We build robot joints and machine axes, and drive them from our own amplifiers. We need a synchronous servo motor with a holding brake and a resolver, made to our order and sold inside our machines.

1. **Volume and price:** 10,000 a year. A middle-priced product: cost counts, but a failed axis costs us more than the motor.
2. **Output:** 3.1 Nm continuous at 3750 rpm (1.2 kW) from 330 V three-phase, in 40 °C air on a metal machine flange, without a fan. Peak torque 15 Nm for acceleration. The winding stays within insulation class F.
3. **Mounting:** FF100 flange, 89 mm square, with an 80 j6 spigot 3 mm high and four 7 mm holes on a 100 mm circle. Our fitters tighten M6 cap screws from the motor side.
4. **Shaft end:** 14 k6 × 30 mm, with a 5 × 5 × 25 key and an M5 centre thread.
5. **Shaft load:** 370 N radial at the middle of the shaft end and 70 N axial, for 20,000 hours at rated speed.
6. **Brake:** holds 8 Nm at room temperature when its 24 V supply is lost.
7. **Smooth running:** no more than 0.1 Nm of cogging, peak to peak.
8. **Feedback:** the resolver suits our 7 V, 10 kHz input and reads within 15 arcmin. The amplifier must also be able to read the winding temperature.
9. **Cables:** two M23 connectors on one side, one for power and one for signals. Each is turned by hand to suit the cable, and neither stands higher than 100 mm over the shaft axis, measured square to that side.
10. **Sealing:** IP65, shaft exit included.
11. **Size and mass:** at most 260 mm behind the mounting face, connectors included. Apart from the side with the connectors, the body stays within the flange square. At most 7 kg.
12. **Service:** brake and resolver can be reached without disturbing the bearings.

The designer's answer:

**What the axis asks for**

At 3750 rpm, 3.1 Nm is 1.2 kW. The 15 Nm peak sizes the keys and joints. The continuous point sizes the winding, because the only way out for heat is through the body and the flange.

The radial load hangs 33 mm ahead of the front bearing's middle, and the bearings stand 107.5 mm apart. The front one carries 370 × 140.5 / 107.5 = 484 N and the rear one 114 N.

**A body that leaves the corners free**

The M6 screws sit 50 mm from the axis, and a washer needs 5.7 mm round each. A round body that clears them is at most 88 mm across. That leaves 2 mm outside an 84 mm joint spigot, which is no place for a tie screw. A full square covers the mounting screws.

The section is therefore a cross. Its lobes hold four M4 tie screws, and its recessed corners make room for the M6 screws and their key.

**Where the brake goes**

The brake body is 30 mm long. In front, only 12 mm lie between the bearing and the end winding. A brake there would lengthen the front and be shut in behind the rotor. It goes behind the rear bearing, where taking off the rear housing lays it open.

The rear bearing is the located one. If the front one were, aluminium would outgrow the steel shaft by about 107.5 × 10⁻⁵ × 80 K = 0.09 mm between the bearings, and the brake's gap is only 0.25 mm. The rear bearing's boss reaches into the ring of end winding and connection board, which saves length.

**Winding against 330 V**

The stack is 66 mm long and 80 mm across, with a 43 mm bore. Rated torque asks for a shear of 2 × 3.1 / (π × 0.043² × 0.066) = 16 kPa.

Twelve teeth carry one coil each, against eight poles. Four coils of 66 turns in series make a phase, estimated to link 0.158 Wb cold. That gives 1.5 × 4 × 0.158 × √2 = 1.34 Nm/A, and 304 V of EMF at rated speed. Under load the estimate is 326 V cold. Seventy turns would need about 346 V, so 66 are drawn.

Hot, 3.1 Nm takes 2.5 A. The copper loss is 3 × 2.5² × 3.16 Ω × 1.49 = 88 W. The winding should settle near 145 °C, ten degrees under the class F limit. A silicon sensor between two coil heads watches it.

**Rotor without cogging**

Twelve teeth and eight poles cog every 15°. Skewed magnets would cancel that but are costly to grind. Instead, three rows of plain loaf magnets are staggered by 5°. One punched sheet with three key notches makes all three packs, each using another notch.

The magnets are 3 mm thick under a 0.3 mm glass bandage, with 0.5 mm of running gap. Brass discs at both ends take the balancing cuts.

**Shaft and bearings**

Working loads stress the C45 shaft most at the output keyway. Taken as an 11 mm round, it sees 57 MPa in torsion at 15 Nm and 35 MPa in bending, about 105 MPa combined. That is well below yield, about 300 MPa. For fatigue, the full 14 mm section sees 28 MPa in torsion and 21 MPa in bending at its shoulder, 52 MPa combined. A notch factor of 2.5 makes that 131 MPa, and machined C45 endures about 200 MPa.

A 6004 floats in front under a 100 N wave spring, and a 6202 is located at the rear. The rear one also takes 70 N of axial load and the spring's 100 N, an equivalent of about 0.56 × 114 + 2 × 170 = 404 N. With catalogue ratings of about 9.9 and 7.7 kN, they reach some 38,000 and 30,000 hours at 3750 rpm.

Hot aluminium seats open by about 0.03 mm, so outer rings could creep. A steel plate clamps the rear ring with 3 kN, and an O-ring grips the front one. Both bearings are ordered with C3 clearance and with seals and grease for 150 °C.

**Castings and an extrusion**

At 10,000 a year, die casting in A380 pays for front shield, rear shield, rear housing and cover. The bearing seats are bored straight into the castings, without liners.

The stator housing has one section from end to end, so it is sawn from 6063-T6 extrusion. Bare laminations would save it, but 132 sheet edges would then have to keep out water. It is shrunk onto the stack with 0.09 mm of interference. A rise of 100 K takes up about all of that, so the stack needs retaining compound when hot. That isn't in the model yet: it must be added, and its hold against 15 Nm worked out hot. Its two turned spigots set the bearing seats in line.

The tie screws, at 2.2 Nm, clamp with about 11 kN. At a friction of 0.1 and a radius of 44 mm the joints hold 48 Nm, against 15 Nm needed. The dowels only clock the parts.

Sheets are stamped from strip coated with bonding varnish. Tooth insulators are PBT-GF30. The lead carrier and bushes are PA6-GF30.

**Brake and resolver on one shaft end**

Both are bought. A self-locking M14 × 1 nut clamps brake hub, shim, spacer and bearing against the shaft's shoulder. The shim is chosen after measuring, and the gap is gauged with the nut tight.

The resolver rotor has its own shoulder and nut, so the brake's shim does not move it. Its stator sits in the rear housing's inner wall under three servo clamps, and is turned to set the zero.

**Leads past a spinning armature**

Phase, brake and sensor leads have to pass the brake. A moulded carrier opposite the connectors gives each circuit its own channel, lines the rear shield's window and ends in three keyed sockets. Pigtails from the connectors plug in there, with slack for the swivels. Earth runs from a leading contact to a lug on its own screw.

Angled receptacles keep the height down. A straight one would point plug and cable away from the body, and turning it would not change where the cable goes.

**Keeping water out**

An FKM lip seal closes the shaft exit. FKM O-rings close the body joints and the connector bases. The cover screws are too far apart to squeeze solid rubber evenly, so the cover gets a silicone sponge gasket in a rebate and seats metal on metal.

**Assembly and service**

1. Stack, insulate and wind the stator, impregnate it, and shrink on its housing.
2. Build and balance the rotor, then press on the front bearing and the rear shield with its clamped bearing.
3. Set the stator on the front shield, lower the rotor between guide centres, and tighten the tie screws.
4. Fit and gauge the brake, thread the leads through the carrier, and add the rear housing.
5. Fit and zero the resolver, then fit connectors, cover and shaft seal.

For service, the cover opens the resolver. With resolver and plugs off, the rear housing comes away from the brake and the bearings stay in their seats. The resolver must then be zeroed again.

**Check against the brief**

- **Volume and price:** the processes suit 10,000 a year; not costed.
- **3.1 Nm at 3750 rpm, class F:** to be tested. The margins are thin: about 4 V cold and 10 °C. Magnets 3% stronger would already ask for more than 330 V, so their tolerance must be worked in before release, and turns taken off if it doesn't fit.
- **15 Nm peak:** to be tested. It takes about 15 A, and at 330 V it is expected only up to about 2200 rpm. Whether the axis needs it any faster is still to be asked of the buyer; if so, the winding must change.
- **Mounting:** met. The front shield's spigot is held to j6 itself, +0.012/−0.007 mm. A js6 band is just as wide, but can fall 0.003 mm below j6.
- **Shaft end:** met, 14 k6 × 30 with key and M5 thread.
- **Shaft load for 20,000 hours:** met by calculation, 30,000 hours at the weaker bearing. Grease life at heat is to be tested.
- **Brake:** met, 8 Nm cold. Expect about 6 Nm hot.
- **Cogging:** estimated at 0.02 Nm before tolerances; to be tested.
- **Feedback:** a winding sensor is fitted, but 15 arcmin isn't shown. The resolver is rated 10 arcmin; what an off-centre seat adds has to be worked out from its maker's data.
- **Connectors:** met, 87.5 mm high, each turning through 250° once the other is turned aside. Turned sideways, a mouth reaches 63 mm from the motor's middle plane.
- **IP65:** to be tested. The cover's countersinks leave only 1.1 mm of metal beside them, so its screws are held to 0.6 Nm.
- **Size and mass:** met, 234 mm behind the mounting face (235 mm with a connector slightly turned), a body of 89 mm, and 5 to 6 kg by estimate.
- **Service:** met. Tie screws and bearing plate stay tight while brake and resolver come off.

design.py (build123d, millimetres) builds the pieces and their assembly, and ends with product, the parts list, where each made piece names the folder of its shop programs. Its other words: bodies: what moves as one, the first standing still; joins: how the copies of a body hold; joints: a tree, each at 0 in the pose drawn; after: joints that move first; holds_by: the pair that keeps a setting, or hand, or load; flexible: thin and springy; cables: drawn only; order: each copy with the way it comes from, and how far; show: about six seconds of the product at work; stands: false if it is held, hung or bolted down; mounted: what a wall, door or bench holds; part_of: the larger machine; in_place: wound, tied or threaded where it sits; yearly: how many are made in a year; spec: the ratings, loads, sizes and flows of such a product; drives: what moves each axis; tolerances: datums, sizes and fits that matter, by piece. Part 1 of 3:

FILE: design.py
"""Synchronous servo motor, 89 mm frame: 3.1 Nm at 3750 rpm, with holding brake and resolver.

Every piece is built along z, which runs from the mounting face to the rear. The connectors stand
on +y, the lobes with the tie screws on +x and -x."""
from functools import cache
from math import cos, lcm, radians, sin, sqrt, tan

from build123d import *


# ---- Mounting face: IEC 60072 flange FF100, shaft end 14 k6 x 30 with key DIN 6885
FLANGE, FLANGE_T, FLANGE_CORNER_D, FLANGE_EDGE = 89, 8, 120, 2.5
MOUNT_PCD, MOUNT_HOLE = 100, 7
SPIGOT_D, SPIGOT_H = 80, 3
END_D, END_L, END_CHAMFER = 14, 30, 0.8
CENTRE_THREAD, CENTRE_DEPTH, CENTRE_R = 5, 12.5, (3.5, 1.5)  # DIN 332 centre thread, and the mouths of both centres
KEY, KEYWAY_DEPTH, OUTPUT_KEY_L, BRAKE_KEY_L = 5, 3, 25, 16
END_OVER, KEY_FIT = 0.006, 0.025  # middles of k6 and of the keyways' P9
SPIGOT_BAND = [-0.007, 0.012]  # 80 j6, as on IEC 60072 flanges
END_BAND = [-0.005, 0.006]  # 14 k6, about its middle

# ---- Sections of the body, and where they begin
FRONT_L, MIDDLE_L, REAR_L, HOUSING_L = 49.5, 60, 20, 78
COVER_T, CAP_D, CAP_H, CAP_EDGE = 3.5, 66, 13, 2.5
GASKET_T, REBATE_DEPTH = 1.5, 1  # closed-cell silicone sponge, in a rebate under the cover
REAR_AT = FRONT_L + MIDDLE_L
HOUSING_AT = REAR_AT + REAR_L
HOUSING_END = HOUSING_AT + HOUSING_L
COVER_AT = HOUSING_END

# ---- The cross-shaped section: half size, lobe half width and radius, band half width at its tip
# and root, band edge radius, and the distance of the recessed corners from the axis
MIDDLE_CROSS = (44, 28.5, 8, 26.6, 28.6, 1.5, 44)
REAR_CROSS = (44.5, 29.5, 6.5, 29.2, 29.7, 1, 46.2)
RECESS_R = 1.2
GROOVES, GROOVE_W = (19.2, 22.2), 2.3
BLEND_L = 2.5  # the rear shield rounds down to the stator housing
LUG_X, LUG_Y, LUG_L, LUG_R, LUG_PLAY, LUG_END_PLAY = 22, 37, 4.5, 3.5, 0.2, 0.4
NOTCH_W, NOTCH_DEPTH, NOTCH_ANGLE, NOTCH_OUT = 9.6, 4.5, 30, 0.1  # for the heads of the tie screws
SEAM = 0.4  # bevel along the joints

# ---- Die casting and machining
DRAFT, CORE_DRAFT, STOCK, WALL, FILLET = 0.6, 1.2, 0.5, 4, 1.5
LEAD_IN, BREAK = 0.5, 0.3  # chamfers
ROOM_R, HOUSING_R = 39, 40  # mouths of the rooms in the shields and in the rear housing
RIBS, RIB_T = 8, 3

# ---- Spigots, screws, dowels and seals of the body
REGISTER_D, REGISTER_PLAY = 84, 0.09  # the stator housing's spigots; its shrink fit takes up 0.07 of the play
FRONT_REGISTER_L, REAR_REGISTER_L, RECESS_PLAY = 5, 3, 0.1
PILOT_D, PILOT_L, PILOT_PLAY = 81, 6, 0.04  # the rear shield's spigot
PILOT_LEAD_L, PILOT_LEAD_ANGLE = 1.8, 20  # lead-in for its O-ring, ISO 3601-2
TIE_X, TIE_Y, TIE_L, TIE_VOID = 39.3, 22.8, 90, 4.8  # M4 tie screws of class 12.9, at 2.2 Nm
COVER_X, COVER_Y = 39.4, 24.2  # M3 cover screws at 0.6 Nm
DOWEL_X, DOWEL_Y, DOWEL_D, DOWEL_L, DOWEL_VOID = 22.5, 39.1, 4, 16, 4.6  # the dowels clock the shields; friction carries the torque
M3_CLEAR, M3_SINK, M4_CLEAR = 3.4, 6.8, 4.5
FACE_RING, FACE_GROOVE_W, FACE_GROOVE_DEPTH = (80, 1.5), 2, 1.15
PILOT_RING, PILOT_GROOVE_W, PILOT_GROOVE_AT = (78, 2), 2.65, 2
INNER_PCD, HOUSING_SCREW_L = 69, 50  # brake screws at 2.2 Nm and housing screws at 1.5 Nm
BRAKE_ANGLES, HOUSING_ANGLES = (90, 210, 330), (45, 135, 225, 315)
FRONT_RECESS, REAR_RECESS = FRONT_REGISTER_L + RECESS_PLAY, REAR_REGISTER_L + RECESS_PLAY
DOWEL_DEPTH, PILOT_BORE_L = DOWEL_L / 2 + 1, PILOT_L + 1
DOWEL_DRILL, DOWEL_DRILLED = DOWEL_D - 0.2, DOWEL_DEPTH + 0.6

# ---- Bearings and shaft seal: bore, outside, width
FRONT_BEARING, REAR_BEARING, SEAL = (20, 42, 12), (15, 35, 11), (18, 30, 7)
FRONT_BEARING_AT, REAR_BEARING_AT = 12, 120
SEAL_AT = 1  # the seal and its boss lie behind the shaft's shoulder, on which a hub seats
SEAT_RING, SEAT_GROOVE_W, SEAT_GROOVE_D = (42, 1.5), 2, 44.5  # O-ring that keeps the floating outer ring from creeping
WAVE_H, WAVE_ID, WAVE_T, WAVES = 2, 34.4, 0.46, 4  # preload spring: fitted height, bore, strip, waves
PLATE_SEAT_D, PLATE_D, PLATE_BORE, PLATE_T = 56, 55.6, 30, 3  # the plate that clamps the located outer ring, and its recess
PLATE_PCD, PLATE_GAP, PLATE_SCREW_L = 46, 0.2, 8  # the ring stands proud by the gap; three M3 at 0.6 Nm give 3 kN
SEAT_OVER, SLIP = 0.012, 0.02  # m5 shaft seats, and the play of slip fits
SEAL_END, PLATE_AT = SEAL_AT + SEAL[2], REAR_BEARING_AT + REAR_BEARING[2]
SEAT_RING_AT = FRONT_BEARING_AT + FRONT_BEARING[2] / 2

# ---- Stator: twelve teeth; u runs out along a tooth
SHEET, TEETH, FIRST_TOOTH, STACK_D, SHRINK_FIT = 0.5, 12, 225, 80, 0.09
STOP_D, STOP_L, STOP_RELIEF, MOUTH_L = 78, 1, (80.3, 0.5), 1  # the housing's shoulder for the stack, its relief, and the lead-in at the other end
MARK_D, MARK_DEPTH = 3, 0.8  # notch that clocks the sheets when they are stacked, and the stack when it is shrunk in
BORE_D, TOOTH_W, TIP_U, SLOT_U, SLOT_MOUTH = 43, 6.5, 22.7, 34.5, 2.6
# Grade 2 wire is 0.63 over its enamel: the turns fill 62 % of a coil side's 33.2 mm2
TURNS, WIRE_D, COIL_OHMS, NEEDLE_GAP = 66, 0.56, 0.79, 1.8
# Liner and wedge lap, and the cuffs stand out, so that 3 mm of creepage lie between wire and steel
LINER, LINER_CUFF, WEDGE_T, WEDGE_U, SEPARATOR_T = 0.25, 2.75, 0.38, 24.5, 0.2
SADDLE_H, SADDLE_R, POST_V, POST_D, POST_H, PEG_D = 3.5, 0.75, 3.5, 3, 6.5, 2.4
PIN_D, PIN_L, PIN_DEPTH, PIN_PLAY = 1, 9, 3.5, 0.1  # the pins are glued in before winding
BOARD_ID, BOARD_OD, BOARD_T, BOARD_H, COLLAR_H, COLLAR_BORE = 46, 75.2, 1.6, 9.5, 12.5, 68.8
LEAD_R, LEAD_HOLE, PIN_HOLE, SENSOR_HOLE = 33, 1.5, 1.4, 3.2
SENSOR_D, SENSOR_L, SENSOR_R, SENSOR_H = 3, 9, 32.5, 4  # over its two sleeves; where its tip lies between two coil heads
SLEEVE_AT, SLEEVE_END = FRONT_L - FRONT_REGISTER_L, REAR_AT + REAR_REGISTER_L  # ends of the stator housing
STACK_AT, STACK_END = SLEEVE_AT + STOP_L, SLEEVE_END - MOUTH_L
SLEEVE_L, STACK_L = SLEEVE_END - SLEEVE_AT, STACK_END - STACK_AT
LAMINATIONS = round(STACK_L / SHEET)
PITCH = 360 / TEETH
COIL_ANGLES = [FIRST_TOOTH + k * PITCH for k in range(TEETH)]
COIL_U, POST_U = (WEDGE_U + 0.05, SLOT_U - LINER - 0.05), SLOT_U + POST_D / 2
BOARD_AT = STACK_END + BOARD_H

# ---- Rotor: eight poles, in three bonded packs that each carry one row of magnets
POLES, ROWS, CORE_SEAT_D, CORE_PLAY = 8, 3, 21.035, 0.045  # the packs' bore is punched to size, with play for retaining compound
CORE_KEY, CORE_KEY_L, CORE_KEYWAY_DEPTH, KEY_NOTCH = 3, 20, 1.8, (3.05, 11.9)  # DIN 6885; width and reach of the sheets' notches
AIR_GAP, BANDAGE_T, MAGNET_T, MAGNET_W = 0.5, 0.3, 3, 13.4
LIGHTENING_D, LIGHTENING_R = 3.6, 14  # holes that lower the inertia
DISC_D, DISC_T, DISC_BORE = 41, 3, 20.98  # brass, which stays tight when hot
COLLAR_D, NECK_D, HUB_BORE, SHOULDER_D, RESOLVER_BORE, NUT_THREAD = 25, 19, 14, 12.4, 10, 8
CORE_BORE, PACK_L, PACK_SHEETS = CORE_SEAT_D + CORE_PLAY, STACK_L / ROWS, LAMINATIONS // ROWS
STAGGER = 360 / lcm(TEETH, POLES) / ROWS  # each row is turned by a third of the cogging period, 5 degrees, so that their cogging cancels
MAGNET_OD = BORE_D - 2 * (AIR_GAP + BANDAGE_T)
MAGNET_U = MAGNET_OD / 2 - MAGNET_T

# ---- Brake
BRAKE_D, BRAKE_L, BRAKE_LUG_T, BRAKE_GAP, ARMATURE_D = 64, 30, 4, 0.25, 54
HUB_D, HUB_AT, HUB_L = 22, 148, 24
SHIM = (HUB_BORE + 0.1, 20, 0.5)  # chosen from 0.1 to 1.0 to set the gap
HUB_THREAD, HUB_THREAD_L = 14, 19  # M14 x 1; the hub's nut is tightened to 20 Nm
BRAKE_SPIGOT_L, BRAKE_LEAD_ANGLE, BRAKE_LEAD_Z = 1.3, 251, 23
BRAKE_AT = HOUSING_AT + PILOT_L
HUB_END = HUB_AT + HUB_L

# ---- Resolver, and the rear housing's inner wall that carries it
RESOLVER_D, RESOLVER_L, RESOLVER_SEAT, RESOLVER_ROTOR_D = 36.8, 16, 8, 20
RESOLVER_AT, CLAMP_R = 193, 21.8
CLAMP, CLAMP_HEEL = (3.2, 9, 2.5), 0.3  # bore, outside, thickness; the resolver stands proud by the heel; M3 at 0.3 Nm
BULKHEAD_AT, EARTH_R, EARTH_H, SCREW_BOSS_H = 173, 31, 5, 2.5
NUT_AT = RESOLVER_AT + RESOLVER_L
SHAFT_END = NUT_AT + 10.5
CLAMP_AT = RESOLVER_AT + RESOLVER_SEAT
EARTH_AT = BULKHEAD_AT + WALL + EARTH_H
HOUSING_SCREW_AT = BULKHEAD_AT + WALL + SCREW_BOSS_H

# ---- M23 connectors and rating plate
PLUG_X, PLUG_AT, PLUG_SWIVEL, PLUG_L, PLUG_THREAD, PLUG_THREAD_L = 15, 186, 33, 48, 23, 19
PAD_Y, PAD_W, PAD_HOLE, PAD_TAPER = 48.5, 26.5, 17, 1.4
PLUG_BORE, NECK_R, SWIVEL_RANGE = 16, 9.8, (-35, 215)
BUSH_L, BUSH_SEAT_D, BUSH_SEAT_L, GUARD_T, GUARD_PLAY = 11, 18.5, 1.2, 0.9, 0.25  # bushes that guard the leads
BASE_W, BASE_T, BASE_HOLES, BASE_RING, NECK_H = 25.7, 2.5, 19.8, (19, 1.5), 12
PLUG_H, ELBOW_R, INSERT_D, INSERT_AT, INSERT_L, CONTACT_AT = 27, 13, 19.5, 22, 12, 19
SHROUD_L, EARTH_LEADS, EARTH_TONGUE_W = 7, 2, 1.5  # the inserts reach 4 past the crimp barrels; the earth pin makes first
CODING_W, CODING_H = 2, 1  # the key that turns insert and cable plug the right way
LABEL, LABEL_R, LABEL_AT = (44, 30, 0.2), 2, 150

# ---- The leads run along the brake in a carrier, opposite the connectors, and end in sockets on its head
CARRIER_TURN, CARRIER_X, LANE_R = 180, 18.7, 34.3  # where it lies, its half width, and the radius at which the leads run
# Plugs inside the motor: poles, pitch, width, thickness, length of the socket, and how far the plug stands out of it
MOTOR_PAIR, BRAKE_PAIR = (3, 3, 9.8, 4.6, 14, 6), (2, 3, 6.8, 4.6, 14, 6)
SENSOR_PAIR, RESOLVER_PAIR = (2, 2, 5.5, 3.6, 12, 5), (6, 1.5, 10.5, 3.6, 7.5, 4)
SOCKET_SPOTS = {MOTOR_PAIR: (-0.8, 34.2), BRAKE_PAIR: (10.2, 31.9), SENSOR_PAIR: (-14.5, 31)}  # on the carrier
SOCKET_Z, HEAD_Z, HEAD_T = 39, 40.5, 2  # where the sockets and the carrier's head begin, behind the brake's face

MOTOR = Plane(origin=(0, 0, FLANGE / 2), x_dir=(0, 0, 1), z_dir=(-1, 0, 0)).location
UP = (Align.CENTER, Align.CENTER, Align.MIN)
DOWN = (Align.CENTER, Align.CENTER, Align.MAX)


# ======================================================================== outlines and patterns
def slope(degrees):
    return tan(radians(degrees))


def polar(r, degrees):
    return r * cos(radians(degrees)), r * sin(radians(degrees))


def turned(corners, degrees):
    """Corners (x, y, ...) turned about the axis."""
    c, s = polar(1, degrees)
    return [(x * c - y * s, x * s + y * c, *rest) for x, y, *rest in corners]


def four(x, y):
    return [(x, y), (-x, y), (-x, -y), (x, -y)]


def outline(corners):
    """A flat shape through corners (x, y) or (x, y, radius)."""
    with BuildSketch() as shape:
        with BuildLine():
            Polyline([c[:2] for c in corners], close=True)
        make_face()
        for radius in sorted({c[2] for c in corners if len(c) > 2 and c[2]}):
            spots = [Vector(c[:2]) for c in corners if c[2:] == (radius,)]
            fillet([v for v in shape.vertices() if any((v.center() - s).length < 1e-4 for s in spots)], radius)
    return shape.sketch


def section(corners):
    """Half of a round piece through corners (r, z) or (r, z, radius), ready to revolve."""
    return Plane.XZ * outline(corners)


def cross_corners(sizes, grooved=False, crown=0):
    """The body's section. crown: draft of the lobed sides from a parting at y = 0."""
    half, lobe_w, lobe_r, tip, root, band_r, recess = sizes
    reach = recess * sqrt(2)
    quarter = [(half - lobe_w * slope(crown), lobe_w, lobe_r), (reach - lobe_w, lobe_w, RECESS_R),
               (root, reach - root, RECESS_R), (tip, half, band_r)]
    for x in GROOVES[::-1] if grooved else ():
        quarter += [(x + GROOVE_W / 2, half, 0.3), (x, half - GROOVE_W / 2, 0.9), (x - GROOVE_W / 2, half, 0.3)]
    upper = [(half, 0, 0)] * bool(crown) + quarter + [(-x, y, r) for x, y, r in quarter[::-1]]
    return upper + [(-x, -y, r) for x, y, r in upper]


def cross(sizes, z=0, **style):
    return Pos(Z=z) * outline(cross_corners(sizes, **style))


def shrunk(sizes, by):
    """The sizes of a cross that lies inside another."""
    return [size - by * (k != 5) for k, size in enumerate(sizes)]


def window(inner, outer, half_width):
    """The opening through which the lead carrier passes."""
    with BuildSketch() as shape:
        Circle(outer)
        Circle(inner, mode=Mode.SUBTRACT)
        Rectangle(2 * half_width, 2 * outer, CARRIER_TURN, align=(Align.CENTER, Align.MIN), mode=Mode.INTERSECT)
        fillet(shape.vertices(), FILLET)
    return shape.sketch


def ring(inner, outer, length, z=0):
    return section([(inner / 2, z), (outer / 2, z), (outer / 2, z + length), (inner / 2, z + length)])


def recess(z, into, length):
    """Section of a shield's seat for the stator housing's spigot, with the O-ring groove in its floor."""
    r, floor, groove = REGISTER_D / 2, z + into * (length + RECESS_PLAY), z + into * (length + FACE_GROOVE_DEPTH)
    return section([(0, z), (r + BREAK, z), (r, z + into * BREAK), (r, groove), (r - FACE_GROOVE_W, groove), (r - FACE_GROOVE_W, floor), (0, floor)])


def tapped(size, depth):
    """The room of a blind tapped hole from z = 0 toward +z, with its core hole and drill point."""
    core, drilled = CORE_DRILL[size] / 2, depth + 2 * THREAD_PITCH[size]
    with BuildPart() as hole:
        revolve(section([(0, 0), (size / 2, 0), (size / 2, depth), (core, depth), (core, drilled),
                         (0, drilled + core * slope(20))]), Axis.Z)
    return hole.part


def dowel_hole():
    """From z = 0 toward +z: drilled, then reamed for a press fit."""
    reamed, drilled = (DOWEL_D - SLIP) / 2, DOWEL_DRILL / 2
    with BuildPart() as hole:
        revolve(section([(0, 0), (reamed, 0), (reamed, DOWEL_DEPTH), (drilled, DOWEL_DEPTH), (drilled, DOWEL_DRILLED),
                         (0, DOWEL_DRILLED + drilled * slope(20))]), Axis.Z)
    return hole.part


def core_pins(spots, d, start, end, draft=CORE_DRAFT):
    """Tapered pins of a die, d across at the height start."""
    with BuildPart() as pins:
        with BuildSketch(Plane.XY.offset(start)):
            with Locations(spots):
                Circle(d / 2)
        extrude(amount=end - start, taper=draft)
    return pins.part


CORE_DRILL, THREAD_PITCH = {3: 2.5, 4: 3.3, 5: 4.2}, {3: 0.5, 4: 0.7, 5: 0.8}
TIE_SPOTS, COVER_SPOTS = four(TIE_X, TIE_Y), four(COVER_X, COVER_Y)
DOWEL_SPOT = (DOWEL_X, DOWEL_Y)
MOUNT_SPOTS = [polar(MOUNT_PCD / 2, a) for a in range(45, 360, 90)]
BRAKE_SPOTS = [polar(INNER_PCD / 2, a) for a in BRAKE_ANGLES]
HOUSING_SPOTS = [polar(INNER_PCD / 2, a) for a in HOUSING_ANGLES]
PLATE_SPOTS = [polar(PLATE_PCD / 2, a) for a in BRAKE_ANGLES]
CLAMP_SPOTS = [polar(CLAMP_R, a) for a in BRAKE_ANGLES]
EARTH_SPOT = (-EARTH_R, 0)
PLUG_SPOTS = [(-PLUG_X, PLUG_AT), (PLUG_X, PLUG_AT)]  # x and z of the power and the signal connector
PLUG_SCREW_SPOTS = [(x + dx, z + dz) for x, z in PLUG_SPOTS for dx, dz in four(BASE_HOLES / 2, BASE_HOLES / 2)]
TIE_TAP, COVER_TAP, CLAMP_TAP, PLUG_TAP = 15.5, 10, 8.5, 6.5  # thread depths


# ======================================================================== front shield
FRONT_BOSS_R, FRONT_BOSS_END, FRONT_WALL = 26, 25.5, 3.5
FRONT_HOLLOW = (18.5, 37, 2.5)  # radii and floor of the hollow round the seal
POCKET_SPOTS, POCKET_D, POCKET_DEPTH = four(38.5, 21.3) + four(21.8, 38.3), 6.2, 30.5  # core out the corners from the flange
FRONT_CORE_D, FRONT_CORE_L = 3, 11.5  # and from the joint face
SPOT_D, SPOT_DEPTH, ROOT_R = 11.4, 0.3, 1.3  # spot faces for M6 cap screws with washers ISO 7092; fillet of the body on the flange
FRONT_SEAT_AT = FRONT_BEARING_AT - WAVE_H


@cache
def front_shield_casting():
    """As it leaves the die, which parts at the back of the flange."""
    inner, outer, floor = FRONT_HOLLOW
    seat, seal, back = FRONT_BEARING[1] / 2 - STOCK, SEAL[1] / 2 - STOCK, floor + FRONT_WALL
    top, edge, ledge = FRONT_L + STOCK, FRONT_L - SEAM, FRONT_L - FRONT_RECESS + STOCK
    half, lobe_w, lobe_r, tip, root, band_r, corner = shrunk(MIDDLE_CROSS, (FLANGE_T - edge) * slope(DRAFT))
    with BuildSketch(Plane.XY.offset(FLANGE_T)) as flange:
        Rectangle(FLANGE, FLANGE)
        Circle(FLANGE_CORNER_D / 2, mode=Mode.INTERSECT)
        fillet(flange.vertices(), FLANGE_EDGE)
    with BuildPart() as casting:
        extrude(flange.sketch, -FLANGE_T - STOCK, taper=DRAFT)
        extrude(cross(MIDDLE_CROSS, edge, grooved=True), FLANGE_T - edge, taper=-DRAFT)
        loft([cross(MIDDLE_CROSS, edge, grooved=True), cross(shrunk(MIDDLE_CROSS, SEAM + STOCK), top, grooved=True)])
        # the fillet in the recessed corners, where the body meets the flange
        loft([cross((half - 1, lobe_w + out, lobe_r - 1.4, tip + out, root + out, band_r, corner + out), FLANGE_T + up)
              for out, up in ((ROOT_R, 0), (0.3 * ROOT_R, 0.3 * ROOT_R), (-0.15, ROOT_R))])
        with Locations((0, 0, -SPIGOT_H - STOCK)):
            Cone(SPIGOT_D / 2 + STOCK, SPIGOT_D / 2 + STOCK + 0.1, SPIGOT_H, align=UP)
        revolve(section([(0, -SPIGOT_H - STOCK), (outer + 0.4, -SPIGOT_H - STOCK), (outer, floor, FILLET),
                         (inner + 0.3, floor, FILLET), (inner, SEAL_AT - STOCK), (0, SEAL_AT - STOCK)]), Axis.Z, mode=Mode.SUBTRACT)
        # the room for the end winding, round the bearing boss; the seats of seal, bearing and spigot are cored
        revolve(section([(0, SEAL_AT - STOCK), (seal, SEAL_AT - STOCK), (seal - 0.3, SEAL_END - STOCK), (SEAL[0] / 2 + 2, SEAL_END - STOCK),
                         (SEAL[0] / 2 + 2.2, FRONT_SEAT_AT + STOCK), (seat - 0.35, FRONT_SEAT_AT + STOCK),
                         (seat + 0.1, FRONT_BOSS_END), (FRONT_BOSS_R, FRONT_BOSS_END, 1), (FRONT_BOSS_R + 0.7, back, FILLET),
                         (ROOM_R - (ledge - back) * slope(CORE_DRAFT), back, 1), (ROOM_R, ledge),
                         (REGISTER_D / 2 - STOCK - 0.2, ledge), (REGISTER_D / 2 - STOCK, top), (0, top)]), Axis.Z, mode=Mode.SUBTRACT)
        with BuildSketch(Plane.XY.offset(back)):
            with PolarLocations((FRONT_BOSS_R + ROOM_R) / 2, RIBS):
                Rectangle(ROOM_R - FRONT_BOSS_R + 3, RIB_T + 0.6)
        extrude(amount=FRONT_BOSS_END - back - 2, taper=2.5)
        add(core_pins(POCKET_SPOTS, POCKET_D, -STOCK, POCKET_DEPTH), mode=Mode.SUBTRACT)
        add(core_pins(MOUNT_SPOTS, MOUNT_HOLE - STOCK, -STOCK, FLANGE_T, 2), mode=Mode.SUBTRACT)
        add(core_pins(TIE_SPOTS + four(*DOWEL_SPOT), FRONT_CORE_D, top, FRONT_L - FRONT_CORE_L), mode=Mode.SUBTRACT)
    return casting.part


def make_front_shield():
    seat, seal = (FRONT_BEARING[1] + SLIP) / 2, SEAL[1] / 2
    with BuildPart() as shield:
        add(front_shield_casting())
        # mounting face and spigot
        revolve(section([(0, -SPIGOT_H - 1), (FLANGE, -SPIGOT_H - 1), (FLANGE, 0), (SPIGOT_D / 2, 0), (SPIGOT_D / 2, LEAD_IN - SPIGOT_H),
                         (SPIGOT_D / 2 - LEAD_IN, -SPIGOT_H), (0, -SPIGOT_H)]), Axis.Z, mode=Mode.SUBTRACT)
        # face of the seal's boss, seats of seal and bearing, and the groove for the O-ring round the bearing
        revolve(section([(0, 0), (FRONT_HOLLOW[0] + 1, 0), (FRONT_HOLLOW[0] + 1, SEAL_AT), (seal + LEAD_IN, SEAL_AT), (seal, SEAL_AT + LEAD_IN),
                         (seal, SEAL_END), (0, SEAL_END)]), Axis.Z, mode=Mode.SUBTRACT)
        revolve(ring(SEAL[1], SEAT_GROOVE_D, SEAT_GROOVE_W, SEAT_RING_AT - SEAT_GROOVE_W / 2), Axis.Z, mode=Mode.SUBTRACT)
        revolve(section([(0, FRONT_SEAT_AT), (seat, FRONT_SEAT_AT), (seat, FRONT_BOSS_END - LEAD_IN),
                         (seat + LEAD_IN, FRONT_BOSS_END), (0, FRONT_BOSS_END)]), Axis.Z, mode=Mode.SUBTRACT)
        # joint face
        split(bisect_by=Plane.XY.offset(FRONT_L), keep=Keep.BOTTOM)
        revolve(recess(FRONT_L, -1, FRONT_REGISTER_L), Axis.Z, mode=Mode.SUBTRACT)
        with Locations([Location((x, y, FRONT_L), (180, 0, 0)) for x, y in TIE_SPOTS]):
            add(tapped(4, TIE_TAP), mode=Mode.SUBTRACT)
        with Locations(Location((*DOWEL_SPOT, FRONT_L), (180, 0, 0))):
            add(dowel_hole(), mode=Mode.SUBTRACT)
        # on its way down, the cutter of the spot faces eases the corner's wall
        with Locations([(x, y, FRONT_L) for x, y in MOUNT_SPOTS]):
            CounterBoreHole(MOUNT_HOLE / 2, SPOT_D / 2, FRONT_L - FLANGE_T + SPOT_DEPTH, FRONT_L)
    return shield.part


# ======================================================================== stator housing
STATOR_VOIDS = [(TIE_VOID, TIE_SPOTS), (DOWEL_VOID, four(*DOWEL_SPOT))]


def make_stator_housing():
    """A length of extrusion, shrunk onto the stack; z = 0 is the end of its front spigot."""
    spigot, bore = (REGISTER_D - REGISTER_PLAY) / 2, (STACK_D - SHRINK_FIT) / 2
    with BuildPart() as housing:
        with BuildSketch():
            add(cross(MIDDLE_CROSS, grooved=True))
            for d, spots in STATOR_VOIDS:
                with Locations(spots):
                    Circle(d / 2, mode=Mode.SUBTRACT)
        extrude(amount=SLEEVE_L)
        for end, into, length in ((0, 1, FRONT_REGISTER_L), (SLEEVE_L, -1, REAR_REGISTER_L)):
            revolve(section([(spigot - BREAK, end), (spigot, end + into * BREAK), (spigot, end + into * length),
                             (FLANGE, end + into * length), (FLANGE, end)]), Axis.Z, mode=Mode.SUBTRACT)
        # the bore, with the shoulder on which the stack stops
        revolve(section([(0, 0), (STOP_D / 2, 0), (STOP_D / 2, STOP_L), (bore, STOP_L), (bore, SLEEVE_L - MOUTH_L), (bore + BREAK, SLEEVE_L),
                         (0, SLEEVE_L)]), Axis.Z, mode=Mode.SUBTRACT)
        revolve(ring(STOP_D, *STOP_RELIEF, STOP_L), Axis.Z, mode=Mode.SUBTRACT)
    return housing.part


# ======================================================================== rear shield
REAR_BOSS_R, REAR_BOSS_AT, REAR_WINDOW = 20.5, 8, (25.5, 37.1, 19.5)  # window: radii and half width
REAR_TAP_L = 9  # length of the tapped bosses
REAR_CORE_D, REAR_CORE_L = 3.6, 13  # core out the corners
REAR_SEAT_AT = REAR_BEARING_AT - REAR_AT
REAR_END = REAR_L + PILOT_L
PLATE_FLOOR, PLATE_WEB = PLATE_AT - PLATE_GAP - REAR_AT, PLATE_AT + PLATE_T - PLATE_SCREW_L - REAR_AT  # faces of the web under the bearing plate


def rear_window():
    """The finger of the die that forms the window."""
    with BuildPart() as finger:
        extrude(Pos(Z=PLATE_WEB - 1) * window(*REAR_WINDOW), REAR_END + STOCK - PLATE_WEB + 1, taper=2)
    return finger.part


@cache
def rear_shield_casting():
    """As it leaves the die, which parts at the bevel of the joint with the rear housing."""
    seat, web, step, well = REAR_BEARING[1] / 2 - STOCK, REAR_END - WALL, PILOT_D / 2 + STOCK - WALL, PLATE_SEAT_D / 2 - STOCK
    top, edge, ledge, shelf = REAR_L + STOCK, REAR_L - SEAM, REAR_RECESS - STOCK, REAR_END - REAR_TAP_L - 0.4
    nose = shrunk(REAR_CROSS, (edge - BLEND_L) * slope(DRAFT))
    with BuildPart() as casting:
        loft([cross([a + (b - a) * part for a, b in zip(MIDDLE_CROSS, nose)], z) for z, part in ((-STOCK, -0.5), (0.8, 0.62), (BLEND_L, 1))])
        loft([cross(nose, BLEND_L), cross(REAR_CROSS, edge), cross(shrunk(REAR_CROSS, SEAM + STOCK), top)], ruled=True)
        with Locations((0, 0, top)):
            Cone(PILOT_D / 2 + STOCK + 0.1, PILOT_D / 2 + STOCK, PILOT_L, align=UP)
        # the room for end winding and board, round the bearing boss; the bearing seat and the plate's recess are cored from the rear
        revolve(section([(0, -STOCK), (REGISTER_D / 2 - STOCK, -STOCK), (REGISTER_D / 2 - STOCK - 0.2, ledge), (ROOM_R, ledge),
                         (ROOM_R - 0.45, shelf - 1.5, FILLET), (step + 0.2, shelf, FILLET), (step, web, FILLET), (well + WALL + 0.3, web, FILLET),
                         (well + WALL, PLATE_WEB, FILLET), (REAR_BOSS_R + 0.35, PLATE_WEB, 1), (REAR_BOSS_R, REAR_BOSS_AT, 1),
                         (seat - 2.5, REAR_BOSS_AT), (seat - 2.7, REAR_SEAT_AT + STOCK), (seat - 0.35, REAR_SEAT_AT + STOCK),
                         (seat + 0.1, PLATE_FLOOR + STOCK), (well - 0.25, PLATE_FLOOR + STOCK), (well + 0.1, REAR_END + STOCK),
                         (0, REAR_END + STOCK)]), Axis.Z, mode=Mode.SUBTRACT)
        with Locations([(x, y, REAR_END - REAR_TAP_L) for x, y in BRAKE_SPOTS + HOUSING_SPOTS]):
            Cone(3.7, 4.1, REAR_TAP_L - 1, align=UP)
        add(rear_window(), mode=Mode.SUBTRACT)
        add(core_pins(TIE_SPOTS + four(*DOWEL_SPOT), REAR_CORE_D, -STOCK, REAR_CORE_L), mode=Mode.SUBTRACT)
    return casting.part


def lug_corners(play):
    """A lug of the housing, or with play its pocket in the rear shield."""
    return [(LUG_X - play, LUG_Y - play, LUG_R + play), (LUG_X + 9, LUG_Y - play), (LUG_X + 9, LUG_Y + 9), (LUG_X - play, LUG_Y + 9)]


def lugs(play, z):
    return [Pos(Z=z) * outline([(sx * c[0], sy * c[1], *c[2:]) for c in lug_corners(play)]) for sx, sy in four(1, 1)]


def make_rear_shield():
    seat, pilot, groove = REAR_BEARING[1] / 2, (PILOT_D - PILOT_PLAY) / 2, REAR_L + PILOT_GROOVE_AT
    well = PLATE_SEAT_D / 2
    with BuildPart() as shield:
        add(rear_shield_casting())
        # joint face toward the stator housing
        split(bisect_by=Plane.XY, keep=Keep.TOP)
        revolve(recess(0, 1, REAR_REGISTER_L), Axis.Z, mode=Mode.SUBTRACT)
        # joint face, spigot with its O-ring groove, and the brake's face
        revolve(section([(FLANGE, REAR_L), (pilot, REAR_L), (pilot, groove), (PILOT_RING[0] / 2, groove),
                         (PILOT_RING[0] / 2, groove + PILOT_GROOVE_W), (pilot, groove + PILOT_GROOVE_W), (pilot, REAR_END - LEAD_IN),
                         (pilot - LEAD_IN, REAR_END), (0, REAR_END), (0, REAR_END + 1), (FLANGE, REAR_END + 1)]), Axis.Z, mode=Mode.SUBTRACT)
        # seat of the located bearing, and the recess that takes its plate and centres the brake
        revolve(section([(0, REAR_SEAT_AT), (seat, REAR_SEAT_AT), (seat, PLATE_FLOOR - LEAD_IN), (seat + LEAD_IN, PLATE_FLOOR), (well, PLATE_FLOOR),
                         (well, REAR_END - BREAK), (well + BREAK, REAR_END), (0, REAR_END)]), Axis.Z, mode=Mode.SUBTRACT)
        with Locations(PLATE_SPOTS):
            Cylinder(1.5, REAR_END, align=UP, mode=Mode.SUBTRACT)  # M3, tapped through the web
        # notches for the tie screws' heads, pockets for the housing's lugs
        with BuildSketch(Plane.XY.offset(REAR_L)):
            middle, end = (Vector(TIE_X, TIE_Y) + Vector(polar(out, NOTCH_ANGLE)) for out in (NOTCH_W / 2, NOTCH_OUT))
            for sx, sy in four(1, 1):
                SlotCenterPoint((sx * middle.X, sy * middle.Y), (sx * end.X, sy * end.Y), NOTCH_W)
        extrude(amount=-NOTCH_DEPTH, mode=Mode.SUBTRACT)
        for pocket in lugs(LUG_PLAY, REAR_L):
            extrude(pocket, LUG_L + LUG_END_PLAY, dir=(0, 0, -1), mode=Mode.SUBTRACT)
        with Locations(TIE_SPOTS):
            Hole(M4_CLEAR / 2)
        with Locations(BRAKE_SPOTS + HOUSING_SPOTS):
            Cylinder(2, REAR_END, align=UP, mode=Mode.SUBTRACT)  # M4, tapped through the bosses
        with Locations(DOWEL_SPOT):
            add(dowel_hole(), mode=Mode.SUBTRACT)
    return shield.part


def make_bearing_plate():
    """Clamps the located bearing's outer ring against its shoulder, so that it neither floats nor creeps."""
    with BuildPart() as plate:
        Cylinder(PLATE_D / 2, PLATE_T, align=UP)
        Hole(PLATE_BORE / 2)
        with Locations([(x, y, PLATE_T) for x, y in PLATE_SPOTS]):
            CounterSinkHole(M3_CLEAR / 2, M3_SINK / 2, PLATE_T, 90)
    return plate.part


# ======================================================================== rear housing
BULKHEAD = BULKHEAD_AT - HOUSING_AT
HOUSING_WINDOW = (27.5, 37.8, 19.3)  # radii and half width
TUBE_R = (16, 22)  # the resolver's tube
DATUM_D = 33  # bore in the inner wall, cut with the spigot's bore; the resolver's seat is centred on it
FLUTE_SPOTS, FLUTE_D = four(20.2, 34.6) + four(33, 18.3), 10  # core out the corners
REBATE_RIM, REBATE_R, REBATE_SPOT_D = 1.2, 5, 5  # rim and corners of the gasket's rebate, and the spot faces at the cover screws
SEAT_FLOOR, TUBE_END = RESOLVER_AT - HOUSING_AT, CLAMP_AT - CLAMP_HEEL - HOUSING_AT


def rebate_corners(inset=0, notch=()):
    """The gasket's rebate, or an outline inside it. It leaves the lobes standing, and the cover is screwed down on these."""
    half, _, _, side, _, _, corner = shrunk(REAR_CROSS, REBATE_RIM + inset)
    reach, r = corner * sqrt(2), REBATE_R - inset
    quarter = [(half, reach - half, r), *notch, (side, reach - side, RECESS_R + inset), (side, half, r)]
    upper = quarter + [(-x, y, r) for x, y, r in quarter[::-1]]
    return upper + [(-x, -y, r) for x, y, r in upper]


def on_pad(x, at):
    """A place on a connector's pad, with z pointing out of it."""
    return Plane(origin=(x, PAD_Y, at - HOUSING_AT), x_dir=(0, 0, 1), z_dir=(0, 1, 0)).location


def housing_skin(start, end):
    """The housing's outside between two heights."""
    with BuildPart() as skin:
        extrude(cross(REAR_CROSS, start, crown=DRAFT), end - start, dir=(0, 0, 1))
    return skin.part


def housing_flutes():
    """Fingers of the rear slide, which reach through the inner wall."""
    return core_pins(FLUTE_SPOTS, FLUTE_D, HOUSING_L + STOCK, PILOT_L - STOCK, 1)


@cache
def housing_room():
    """The rooms that the two slides form: they meet at the front of the inner wall."""
    back, top, seat, core = BULKHEAD + WALL, HOUSING_L + STOCK, RESOLVER_D / 2 - STOCK, slope(CORE_DRAFT)
    with BuildPart() as room:
        revolve(section([(0, -STOCK), (HOUSING_R, -STOCK), (HOUSING_R - BULKHEAD * core, BULKHEAD, 1), (0, BULKHEAD)]), Axis.Z)
        revolve(section([(0, BULKHEAD), (TUBE_R[0], BULKHEAD), (TUBE_R[0] + 0.6, SEAT_FLOOR + STOCK),
                         (seat - 0.2, SEAT_FLOOR + STOCK), (seat + 0.1, TUBE_END + STOCK), (TUBE_R[1] - 0.8, TUBE_END + STOCK),
                         (TUBE_R[1], back, FILLET), (HOUSING_R - (top - back) * core, back, FILLET), (HOUSING_R, top), (0, top)]), Axis.Z)
        # bosses for the resolver's clamps, the housing screws and the earth screw
        with BuildSketch(Plane.XY.offset(back)):
            for angle in BRAKE_ANGLES:
                with Locations(Rot(Z=angle)):
                    with Locations((CLAMP_R, 0)):
                        Circle(4)
        bosses = extrude(amount=TUBE_END + STOCK - back, taper=CORE_DRAFT, mode=Mode.PRIVATE)
        with BuildPart(mode=Mode.SUBTRACT):
            add(bosses)
            Cylinder(seat + 1.2, top, align=UP, mode=Mode.SUBTRACT)
        with Locations([(x, y, back) for x, y in HOUSING_SPOTS]):
            Cone(4.7, 4.5, SCREW_BOSS_H, align=UP, mode=Mode.SUBTRACT)
        with Locations((*EARTH_SPOT, back)):
            Cone(4.6, 4.2, EARTH_H + STOCK, align=UP, mode=Mode.SUBTRACT)
        extrude(Pos(Z=back + FILLET) * window(*HOUSING_WINDOW), -WALL - FILLET, taper=2)
    return room.part


@cache
def housing_casting():
    """As it leaves the die: the halves open along y, a slide draws out of each end."""
    with BuildPart() as casting:
        add(housing_skin(-STOCK, HOUSING_L + STOCK))
        with BuildPart():
            for lug in lugs(STOCK, -STOCK):
                extrude(lug, LUG_L - STOCK, dir=(0, 0, -1), taper=2)
            add(housing_skin(-LUG_L, 0), mode=Mode.INTERSECT)
        with BuildSketch(*[Plane(on_pad(*spot)).offset(REAR_CROSS[0] - PAD_Y) for spot in PLUG_SPOTS]):
            RectangleRounded(PAD_W, PAD_W, 2.5)
        extrude(amount=PAD_Y + STOCK - REAR_CROSS[0], taper=2)
        with Locations([on_pad(*spot) for spot in PLUG_SPOTS]):
            add(core_pins([(0, 0)], BUSH_SEAT_D, STOCK, -BUSH_SEAT_L, PAD_TAPER), mode=Mode.SUBTRACT)
            add(core_pins([(0, 0)], PAD_HOLE, -BUSH_SEAT_L, -20, PAD_TAPER), mode=Mode.SUBTRACT)
        add(housing_room(), mode=Mode.SUBTRACT)
        add(housing_flutes(), mode=Mode.SUBTRACT)
    return casting.part


def make_rear_housing():
    pilot, seat = PILOT_D / 2, (RESOLVER_D + SLIP) / 2
    with BuildPart() as housing:
        add(housing_casting())
        # front joint face between the lugs, the bore for the rear shield's spigot, and the datum bore
        with BuildSketch():
            Rectangle(FLANGE + 2, FLANGE + 2)
            add(lugs(0, 0), mode=Mode.SUBTRACT)
        extrude(amount=-LUG_L, mode=Mode.SUBTRACT)
        revolve(section([(0, 0), (pilot + PILOT_LEAD_L * slope(PILOT_LEAD_ANGLE), 0), (pilot, PILOT_LEAD_L), (pilot, PILOT_BORE_L),
                         (0, PILOT_BORE_L)]), Axis.Z, mode=Mode.SUBTRACT)
        with Locations((0, 0, BULKHEAD)):
            Cylinder(DATUM_D / 2, WALL, align=UP, mode=Mode.SUBTRACT)
        # rear joint face, with the gasket's rebate
        split(bisect_by=Plane.XY.offset(HOUSING_L), keep=Keep.BOTTOM)
        with BuildSketch(Plane.XY.offset(HOUSING_L)):
            add(outline(rebate_corners()))
            with Locations(COVER_SPOTS):
                Circle(REBATE_SPOT_D / 2)
        extrude(amount=-REBATE_DEPTH, mode=Mode.SUBTRACT)
        with Locations([Location((x, y, HOUSING_L), (180, 0, 0)) for x, y in COVER_SPOTS]):
            add(tapped(3, COVER_TAP), mode=Mode.SUBTRACT)
        # the resolver's seat, and its clamps
        revolve(section([(0, SEAT_FLOOR), (seat, SEAT_FLOOR), (seat, TUBE_END - BREAK), (seat + BREAK, TUBE_END),
                         (CLAMP_R + 5, TUBE_END), (CLAMP_R + 5, TUBE_END + 1), (0, TUBE_END + 1)]), Axis.Z, mode=Mode.SUBTRACT)
        with Locations([Location((x, y, TUBE_END), (180, 0, 0)) for x, y in CLAMP_SPOTS]):
            add(tapped(3, CLAMP_TAP), mode=Mode.SUBTRACT)
        # holes for the housing screws; the earth screw's boss is faced to bare metal
        with Locations([(x, y, HOUSING_SCREW_AT - HOUSING_AT) for x, y in HOUSING_SPOTS]):
            Hole(M4_CLEAR / 2, WALL + SCREW_BOSS_H)
        with Locations((*EARTH_SPOT, EARTH_AT - HOUSING_AT + 1)):
            CounterBoreHole(2, 4.75, 1, WALL + EARTH_H + 1)  # M4, tapped through
        # the connectors' pads
        split(bisect_by=Plane(on_pad(0, PLUG_AT)), keep=Keep.BOTTOM)
        with Locations([on_pad(*spot) * Rot(X=180) for spot in PLUG_SCREW_SPOTS]):
            add(tapped(3, PLUG_TAP), mode=Mode.SUBTRACT)
    return housing.part


# ======================================================================== cover
CAP_WALL, LIP_R, LIP_H = 3, (37.3, 39.7), 2.5  # the lip centres it in the housing


@cache
def cover_casting():
    """As it leaves the die, which parts at the bevel of the joint."""
    rim, top, lean = CAP_D / 2, COVER_T + CAP_H, slope(2)
    with BuildPart() as casting:
        loft([cross(shrunk(REAR_CROSS, SEAM + STOCK), -STOCK), cross(REAR_CROSS, SEAM), cross(shrunk(REAR_CROSS, COVER_T * lean), COVER_T)], ruled=True)
        revolve(section([(0, 0), (rim + 2, 0), (rim + 2, COVER_T), (rim + CAP_H * lean, COVER_T, 1), (rim, top, CAP_EDGE), (0, top)]), Axis.Z)
        revolve(section([(LIP_R[0] - 0.1, -STOCK), (LIP_R[0], -LIP_H), (LIP_R[1] + STOCK, -LIP_H), (LIP_R[1] + STOCK + 0.1, -STOCK)]), Axis.Z)
        revolve(section([(0, -STOCK), (rim - CAP_WALL + top * lean + 1, -STOCK), (rim - CAP_WALL + top * lean, 0.5),
                         (rim - CAP_WALL, top - CAP_WALL, 1), (0, top - CAP_WALL)]), Axis.Z, mode=Mode.SUBTRACT)
    return casting.part


def make_cover():
    """Its countersinks are bare metal: the four screws earth it to the housing."""
    with BuildPart() as cover:
        add(cover_casting())
        revolve(section([(FLANGE, 0), (LIP_R[1], 0), (LIP_R[1], LEAD_IN - LIP_H), (LIP_R[1] - LEAD_IN, -LIP_H), (FLANGE, -LIP_H)]), Axis.Z, mode=Mode.SUBTRACT)
        with Locations([(x, y, COVER_T) for x, y in COVER_SPOTS]):
            CounterSinkHole(M3_CLEAR / 2, M3_SINK / 2, COVER_T, 90)
    return cover.part


GASKET_BORE, GASKET_PLAY, GASKET_NOTCH, GASKET_NOTCH_R = 2 * HOUSING_R, 0.2, 4.2, 1.7


def gasket_corners():
    """The gasket lies in its rebate, and a notch takes it past each cover screw on the inside."""
    [(u, v)], half = turned(COVER_SPOTS[:1], -45), GASKET_NOTCH / 2
    edge = REAR_CROSS[-1] - REBATE_RIM - GASKET_PLAY
    notch = [(edge, v - half, 0), (u - half, v - half, GASKET_NOTCH_R), (u - half, v + half, GASKET_NOTCH_R), (edge, v + half, 0)]
    return rebate_corners(GASKET_PLAY, turned(notch, 45))


def make_cover_gasket():
    with BuildPart() as gasket:
        with BuildSketch():
            add(outline(gasket_corners()))
            Circle(GASKET_BORE / 2, mode=Mode.SUBTRACT)
        extrude(amount=GASKET_T)
    return gasket.part


BUSH_R = (PAD_HOLE / 2 - GUARD_PLAY, PAD_HOLE / 2 - GUARD_PLAY - BUSH_L * slope(PAD_TAPER))  # at its wide and its narrow end
BUSH_MOUTH_R = 0.4


def make_lead_bush():
    """Lines a pad's hole. Its flange lies in the hole's step, under the connector's base."""
    (wide, narrow), rim = BUSH_R, BUSH_SEAT_D / 2 - GUARD_PLAY
    with BuildPart() as bush:
        revolve(section([(wide, 0), (rim, 0), (rim, GUARD_T), (wide - GUARD_T + 0.02, GUARD_T, 0.5),
                         (narrow - GUARD_T, -BUSH_L, BUSH_MOUTH_R), (narrow, -BUSH_L, 0.3)]), Axis.Z)
    return bush.part


def make_rating_plate():
    with BuildPart() as plate:
        with BuildSketch():
            RectangleRounded(LABEL[0], LABEL[1], LABEL_R)
        extrude(amount=LABEL[2])
    return plate.part


# ======================================================================== lead carrier
# It is built on +y, with z = 0 on the rear shield's face; its mould opens along y
CARRIER_Y, CARRIER_T, CARRIER_WALL = (26, 38), 1, 0.8  # lowest and highest y; floor and bridges; walls at their top
FLOOR_R, BRIDGE_R, RIM_R, HEAD_R = BRAKE_D / 2 + 0.2, 35.4, 37.8, (29, 37.2)
NOSE_L, BRIDGE_Z, FLOOR_END, OVERLAP = 4.5, (24, 27), 35, 0.3  # the floor reaches past the armature
SENSOR_RIB, BRAKE_RIB, BRAKE_HATCH = -11.8, 5.1, (7, 15.8, 11, BRIDGE_Z[0] - 0.1)  # ribs between the circuits; opening for the brake's leads
EAR_X, EAR_T, EAR_END = 21.3, 1.8, BULKHEAD_AT - BRAKE_AT - 0.2  # the ears stop on the housing's inner wall


def prism(patches, start, end, draft):
    """Drafted prisms over patches (x0, x1, z0, z1), from y = start to y = end."""
    with BuildPart() as prisms:
        with BuildSketch(Plane.XZ.offset(-start)):
            for x0, x1, z0, z1 in patches:
                with Locations(((x0 + x1) / 2, (z0 + z1) / 2)):
                    Rectangle(x1 - x0, z1 - z0)
        extrude(amount=abs(end - start), dir=(0, end - start, 0), taper=draft)
    return prisms.part


def channels(ribs, z0, z1, wall=CARRIER_WALL):
    """The patches between the side walls and the ribs."""
    middles = [CARRIER_WALL / 2 - CARRIER_X, *ribs, CARRIER_X - CARRIER_WALL / 2]
    return [(a + wall / 2, b - wall / 2, z0, z1) for a, b in zip(middles, middles[1:])]


@cache
def carrier_underside():
    """The room inside the carrier, which reaches up under its nose and its bridge."""
    far, thicker = 2 * HEAD_Z, CARRIER_WALL + 0.6
    with BuildPart() as room:
        add(prism(channels([SENSOR_RIB], -NOSE_L - 1, OVERLAP, thicker) + channels([SENSOR_RIB, BRAKE_RIB], BRIDGE_Z[0] - 2 * OVERLAP, BRIDGE_Z[1] + 2 * OVERLAP, thicker),
                  CARRIER_Y[0] - 1, CARRIER_Y[1], 1.5))
        Cylinder(BRIDGE_R, 2 * far, mode=Mode.INTERSECT)
        revolve(section([(0, -far), (FLOOR_R, -far), (FLOOR_R, FLOOR_END), (HEAD_R[0], FLOOR_END), (HEAD_R[0], far), (0, far)]), Axis.Z)
    return room.part

def make_lead_carrier():
    """Its nose lines the rear shield's window, its floor keeps the leads off brake and armature, and nose and bridge hold them down.

    Sensor, phases and brake have a channel each. The head passes through the housing's inner wall, and the carrier is captive between that wall and the shield.
    """
    (low, high), end, nose = CARRIER_Y, HEAD_Z + HEAD_T, BRIDGE_R + CARRIER_T
    with BuildPart() as carrier:
        add(prism([(-CARRIER_X, CARRIER_X, -NOSE_L, end + 0.1)], low, high, 1))
        add(prism([(-EAR_X, EAR_X, EAR_END - EAR_T, EAR_END)], low, high, 1))
        revolve(section([(0, -NOSE_L), (nose - BREAK, -NOSE_L), (nose, 1 - NOSE_L), (nose, 0), (RIM_R, 0), (RIM_R, FLOOR_END - 2), (HEAD_R[1], FLOOR_END),
                         (HEAD_R[1], end - 1), (HEAD_R[1] - LEAD_IN, end + 1), (0, end + 1)]), Axis.Z, mode=Mode.INTERSECT)
        with BuildPart(mode=Mode.SUBTRACT):
            add(prism(channels([SENSOR_RIB], -OVERLAP, BRIDGE_Z[0]) + channels([SENSOR_RIB, BRAKE_RIB], BRIDGE_Z[1], FLOOR_END + 1), high, low, 1.5))
            Cylinder(FLOOR_R + CARRIER_T, 2 * end, mode=Mode.SUBTRACT)
        add(prism([BRAKE_HATCH, *channels([], FLOOR_END - 0.5, HEAD_Z - 0.1)], high, low - 1, 1), mode=Mode.SUBTRACT)
        add(carrier_underside(), mode=Mode.SUBTRACT)
        for (_, _, width, thick, _, _), (x, y) in SOCKET_SPOTS.items():
            add(prism([(x - width / 2 - 0.1, x + width / 2 + 0.1, HEAD_Z - 1, end + 1)], y - thick / 2, high, -1), mode=Mode.SUBTRACT)
    return carrier.part


# ======================================================================== stator
def slot_edge(u, gap):
    """How far from a tooth's middle a line runs that keeps gap / 2 from the middle of the slot."""
    return u * slope(PITCH / 2) - gap / 2 / cos(radians(PITCH / 2))


def slot_half(inset, start):
    """One side of a slot that lies along +x, from its mouth at u = start to its bottom."""
    tip, flank, floor = TIP_U + inset, TOOTH_W / 2 + inset, SLOT_U - inset
    mouth = [(start, slot_edge(start, SLOT_MOUTH))] if start else []
    return turned(mouth + [(tip, slot_edge(tip, SLOT_MOUTH), 0.3 * bool(start)), (tip, flank, 0.5 - inset), (floor, flank, 0.5 - inset),
                           (floor, slot_edge(floor, 0), 0)], -PITCH / 2)


def both_sides(half):
    return half + [(x, -y, *rest) for x, y, *rest in half[-2::-1]]


SLOT_CORNERS = both_sides(slot_half(0, BORE_D / 2 - 2))
SLOT_ANGLES = [angle + PITCH / 2 for angle in COIL_ANGLES]
MARK_SPOT = polar(STACK_D / 2 + MARK_D / 2 - MARK_DEPTH, FIRST_TOOTH)
PEG_HOLE, PEG_SPOTS = PEG_D + 0.1, [polar(POST_U, angle) for angle in COIL_ANGLES]


def make_stator_lamination():
    with BuildPart() as lamination:
        with BuildSketch():
            Circle(STACK_D / 2)
            Circle(BORE_D / 2, mode=Mode.SUBTRACT)
            with PolarLocations(0, TEETH, SLOT_ANGLES[0]):
                add(outline(SLOT_CORNERS), mode=Mode.SUBTRACT)
            with Locations(PEG_SPOTS):
                Circle(PEG_HOLE / 2, mode=Mode.SUBTRACT)
            with Locations(MARK_SPOT):
                Circle(MARK_D / 2, mode=Mode.SUBTRACT)
        extrude(amount=SHEET)
    return lamination.part


def make_slot_liner():
    """Its cuffs stand beyond the stack and lap the tooth insulators."""
    with BuildPart() as liner:
        extrude(outline(both_sides(slot_half(0, 0)) + both_sides(slot_half(LINER, 0))[::-1]), STACK_L + 2 * LINER_CUFF, dir=(0, 0, 1))
    return liner.part


def wedge_face(inset, radius):
    """One face of a slot wedge: down a tooth's flank, along its tip, across the mouth and up the other side."""
    tip, flank = TIP_U + inset, TOOTH_W / 2 + inset
    half = turned([(WEDGE_U, flank, 0), (tip, flank, radius), (tip, slot_edge(tip, SLOT_MOUTH), 0)], -PITCH / 2)
    return half + [(x, -y, r) for x, y, r in half[::-1]]


def make_slot_wedge():
    """A channel that closes the slot. It catches under both tooth tips, and laps the liner there and up both flanks."""
    with BuildPart() as wedge:
        extrude(outline(wedge_face(LINER, WEDGE_T + 0.1) + wedge_face(LINER + WEDGE_T, 0.1)[::-1]), STACK_L + 2 * LINER_CUFF, dir=(0, 0, 1))
    return wedge.part


def make_phase_separator():
    """A folded strip between two coils; its fold stands in the slot wedge."""
    start, end, half, paper = wedge_face(LINER + WEDGE_T, 0)[2][0], SLOT_U + 0.5, NEEDLE_GAP / 2, SEPARATOR_T
    with BuildPart() as strip:
        extrude(outline([(end, half), (start, half, 0.6), (start, -half, 0.6), (end, -half), (end, paper - half), (start + paper, paper - half, 0.4),
                         (start + paper, half - paper, 0.4), (end, half - paper)]), STACK_L + 2 * LINER_CUFF, dir=(0, 0, 1))
    return strip.part


def make_tooth_insulator():
    """Caps one end of a tooth that lies along +x. At the rear, its posts hold the coil's two pins."""
    half, inner, outer = TOOTH_W / 2 - 0.05, TIP_U - 0.05, SLOT_U + 0.05
    with BuildPart() as insulator:
        with BuildSketch(Plane.YZ.offset(inner - 0.5)):
            add(outline([(-half, 0), (half, 0), (half, SADDLE_H, SADDLE_R), (-half, SADDLE_H, SADDLE_R)]))
        extrude(amount=outer - inner + 1, dir=(1, 0, 0))
        # inner and outer cheek
        with BuildSketch():
            with Locations((inner - 0.55, 0)):
                RectangleRounded(1.1, 10, 0.3)
        extrude(amount=POST_H - 0.5, taper=1)
        # a step on the saddle keeps the turns out of the wedges' room
        with BuildSketch(Plane.XY.offset(SADDLE_H)):
            with Locations((WEDGE_U, 0)):
                Rectangle(WEDGE_U - inner + 0.4, 2 * (half - SADDLE_R) - 0.1, align=(Align.MAX, Align.CENTER))
        extrude(amount=POST_H - 0.5 - SADDLE_H, taper=1)
        with BuildSketch():
            with Locations((outer + 0.8, 0)):
                RectangleRounded(1.6, 15, 0.4)
        extrude(amount=POST_H, taper=1)
        with Locations((POST_U, -POST_V), (POST_U, POST_V)):
            Cone(POST_D / 2 - 0.05, POST_D / 2 - 0.15, POST_H, align=UP)
        # the outer cheek rises past the end winding and bears the board, with a gate at each post
        with BuildSketch(Plane.XY.offset(POST_H)):
            with Locations((outer + 0.8, 0)):
                RectangleRounded(1.3, 4, 0.3)
                with GridLocations(0, 12.4, 1, 2):
                    RectangleRounded(1.3, 2.2, 0.3)
        extrude(amount=BOARD_H - POST_H, taper=1)
        with Locations((POST_U, 0, 0)):
            Cone(POST_D / 2 - 0.05, POST_D / 2 - 0.1, SADDLE_H, align=UP)
            Cone(PEG_D / 2 - 0.05, PEG_D / 2, 2, align=DOWN)
        with Locations((POST_U, -POST_V, POST_H), (POST_U, POST_V, POST_H)):
            Hole((PIN_D + PIN_PLAY) / 2, PIN_DEPTH)
    return insulator.part


def coil_build(u):
    """The winding's thickness, which grows outward with the slot."""
    return slot_edge(u, NEEDLE_GAP) - TOOTH_W / 2 - LINER


def make_coil():
    """The turns round a tooth that lies along +x, drawn as one body; both ends are wrapped round their pins."""
    width, length = TOOTH_W + 2 * LINER, STACK_L + 2 * SADDLE_H
    with BuildPart() as coil:
        for u in COIL_U:
            with BuildSketch(Plane.YZ.offset(u)):
                with Locations((0, STACK_L / 2)):
                    RectangleRounded(width + 2 * coil_build(u), length + 2 * coil_build(u), SADDLE_R + coil_build(u))
        loft(ruled=True)
        with BuildSketch(Plane.YZ):
            with Locations((0, STACK_L / 2)):
                RectangleRounded(width, length, SADDLE_R)
        extrude(amount=SLOT_U, mode=Mode.SUBTRACT)
        with Locations([(POST_U, v, STACK_L + POST_H) for v in (-POST_V, POST_V)]):
            Cylinder(PIN_D / 2 + WIRE_D, 3 * WIRE_D, align=UP)
            with Locations((-PIN_D, 0, WIRE_D / 2 + 0.05)):
                Cylinder(WIRE_D / 2, 2.4, rotation=(0, -90, 0), align=UP)
            Cylinder(PIN_D / 2 + SLIP, 3 * WIRE_D, align=UP, mode=Mode.SUBTRACT)
    return coil.part


def rod(d, length, edge):
    """A pin from z = 0 with both ends chamfered."""
    with BuildPart() as pin:
        Cylinder(d / 2, length, align=UP)
        chamfer(pin.edges().filter_by(GeomType.CIRCLE), edge)
    return pin.part


def make_coil_pin():
    return rod(PIN_D, PIN_L, 0.2)


def make_insulating_collar():
    """Paper wound round pins and board and folded in over the pins' ends, between them and the earthed shield."""
    r, fold, top = BOARD_OD / 2 + 0.05, COLLAR_BORE / 2, COLLAR_H + LINER
    with BuildPart() as collar:
        revolve(section([(r, 0), (r + LINER, 0), (r + LINER, top, 0.5 + LINER), (fold, top), (fold, COLLAR_H), (r, COLLAR_H, 0.5)]), Axis.Z)
    return collar.part


def make_temperature_sensor():
    """The 1.6 mm glass body in two sleeves. The board holds its tip between two coil heads, where the resin beds it."""
    with BuildPart() as sensor:
        revolve(section([(0, 0), (SENSOR_D / 2, 0, SENSOR_D / 2 - 0.1), (SENSOR_D / 2, SENSOR_L), (0, SENSOR_L)]), Axis.Z)
    return sensor.part


PIN_SPOTS = [turned([(POST_U, POST_V), (POST_U, -POST_V)], angle) for angle in COIL_ANGLES]  # start and end of each coil
LEAD_SPOTS = [polar(LEAD_R, SLOT_ANGLES[0])] + [tuple(Vector(start).normalized() * LEAD_R)[:2] for start, _ in PIN_SPOTS[1:3]]  # U, V, W
SENSOR_SPOT = polar(SENSOR_R, SLOT_ANGLES[2])


def make_connection_board():
    with BuildPart() as board:
        with BuildSketch():
            Circle(BOARD_OD / 2)
            Circle(BOARD_ID / 2, mode=Mode.SUBTRACT)
            for d, spots in ((PIN_HOLE, sum(PIN_SPOTS, [])), (LEAD_HOLE, LEAD_SPOTS), (SENSOR_HOLE, [SENSOR_SPOT])):
                with Locations(spots):
                    Circle(d / 2, mode=Mode.SUBTRACT)
        extrude(amount=BOARD_T)
    return board.part


# ======================================================================== rotor
CORE_SEAT = (STACK_AT - DISC_T, STACK_END + DISC_T)
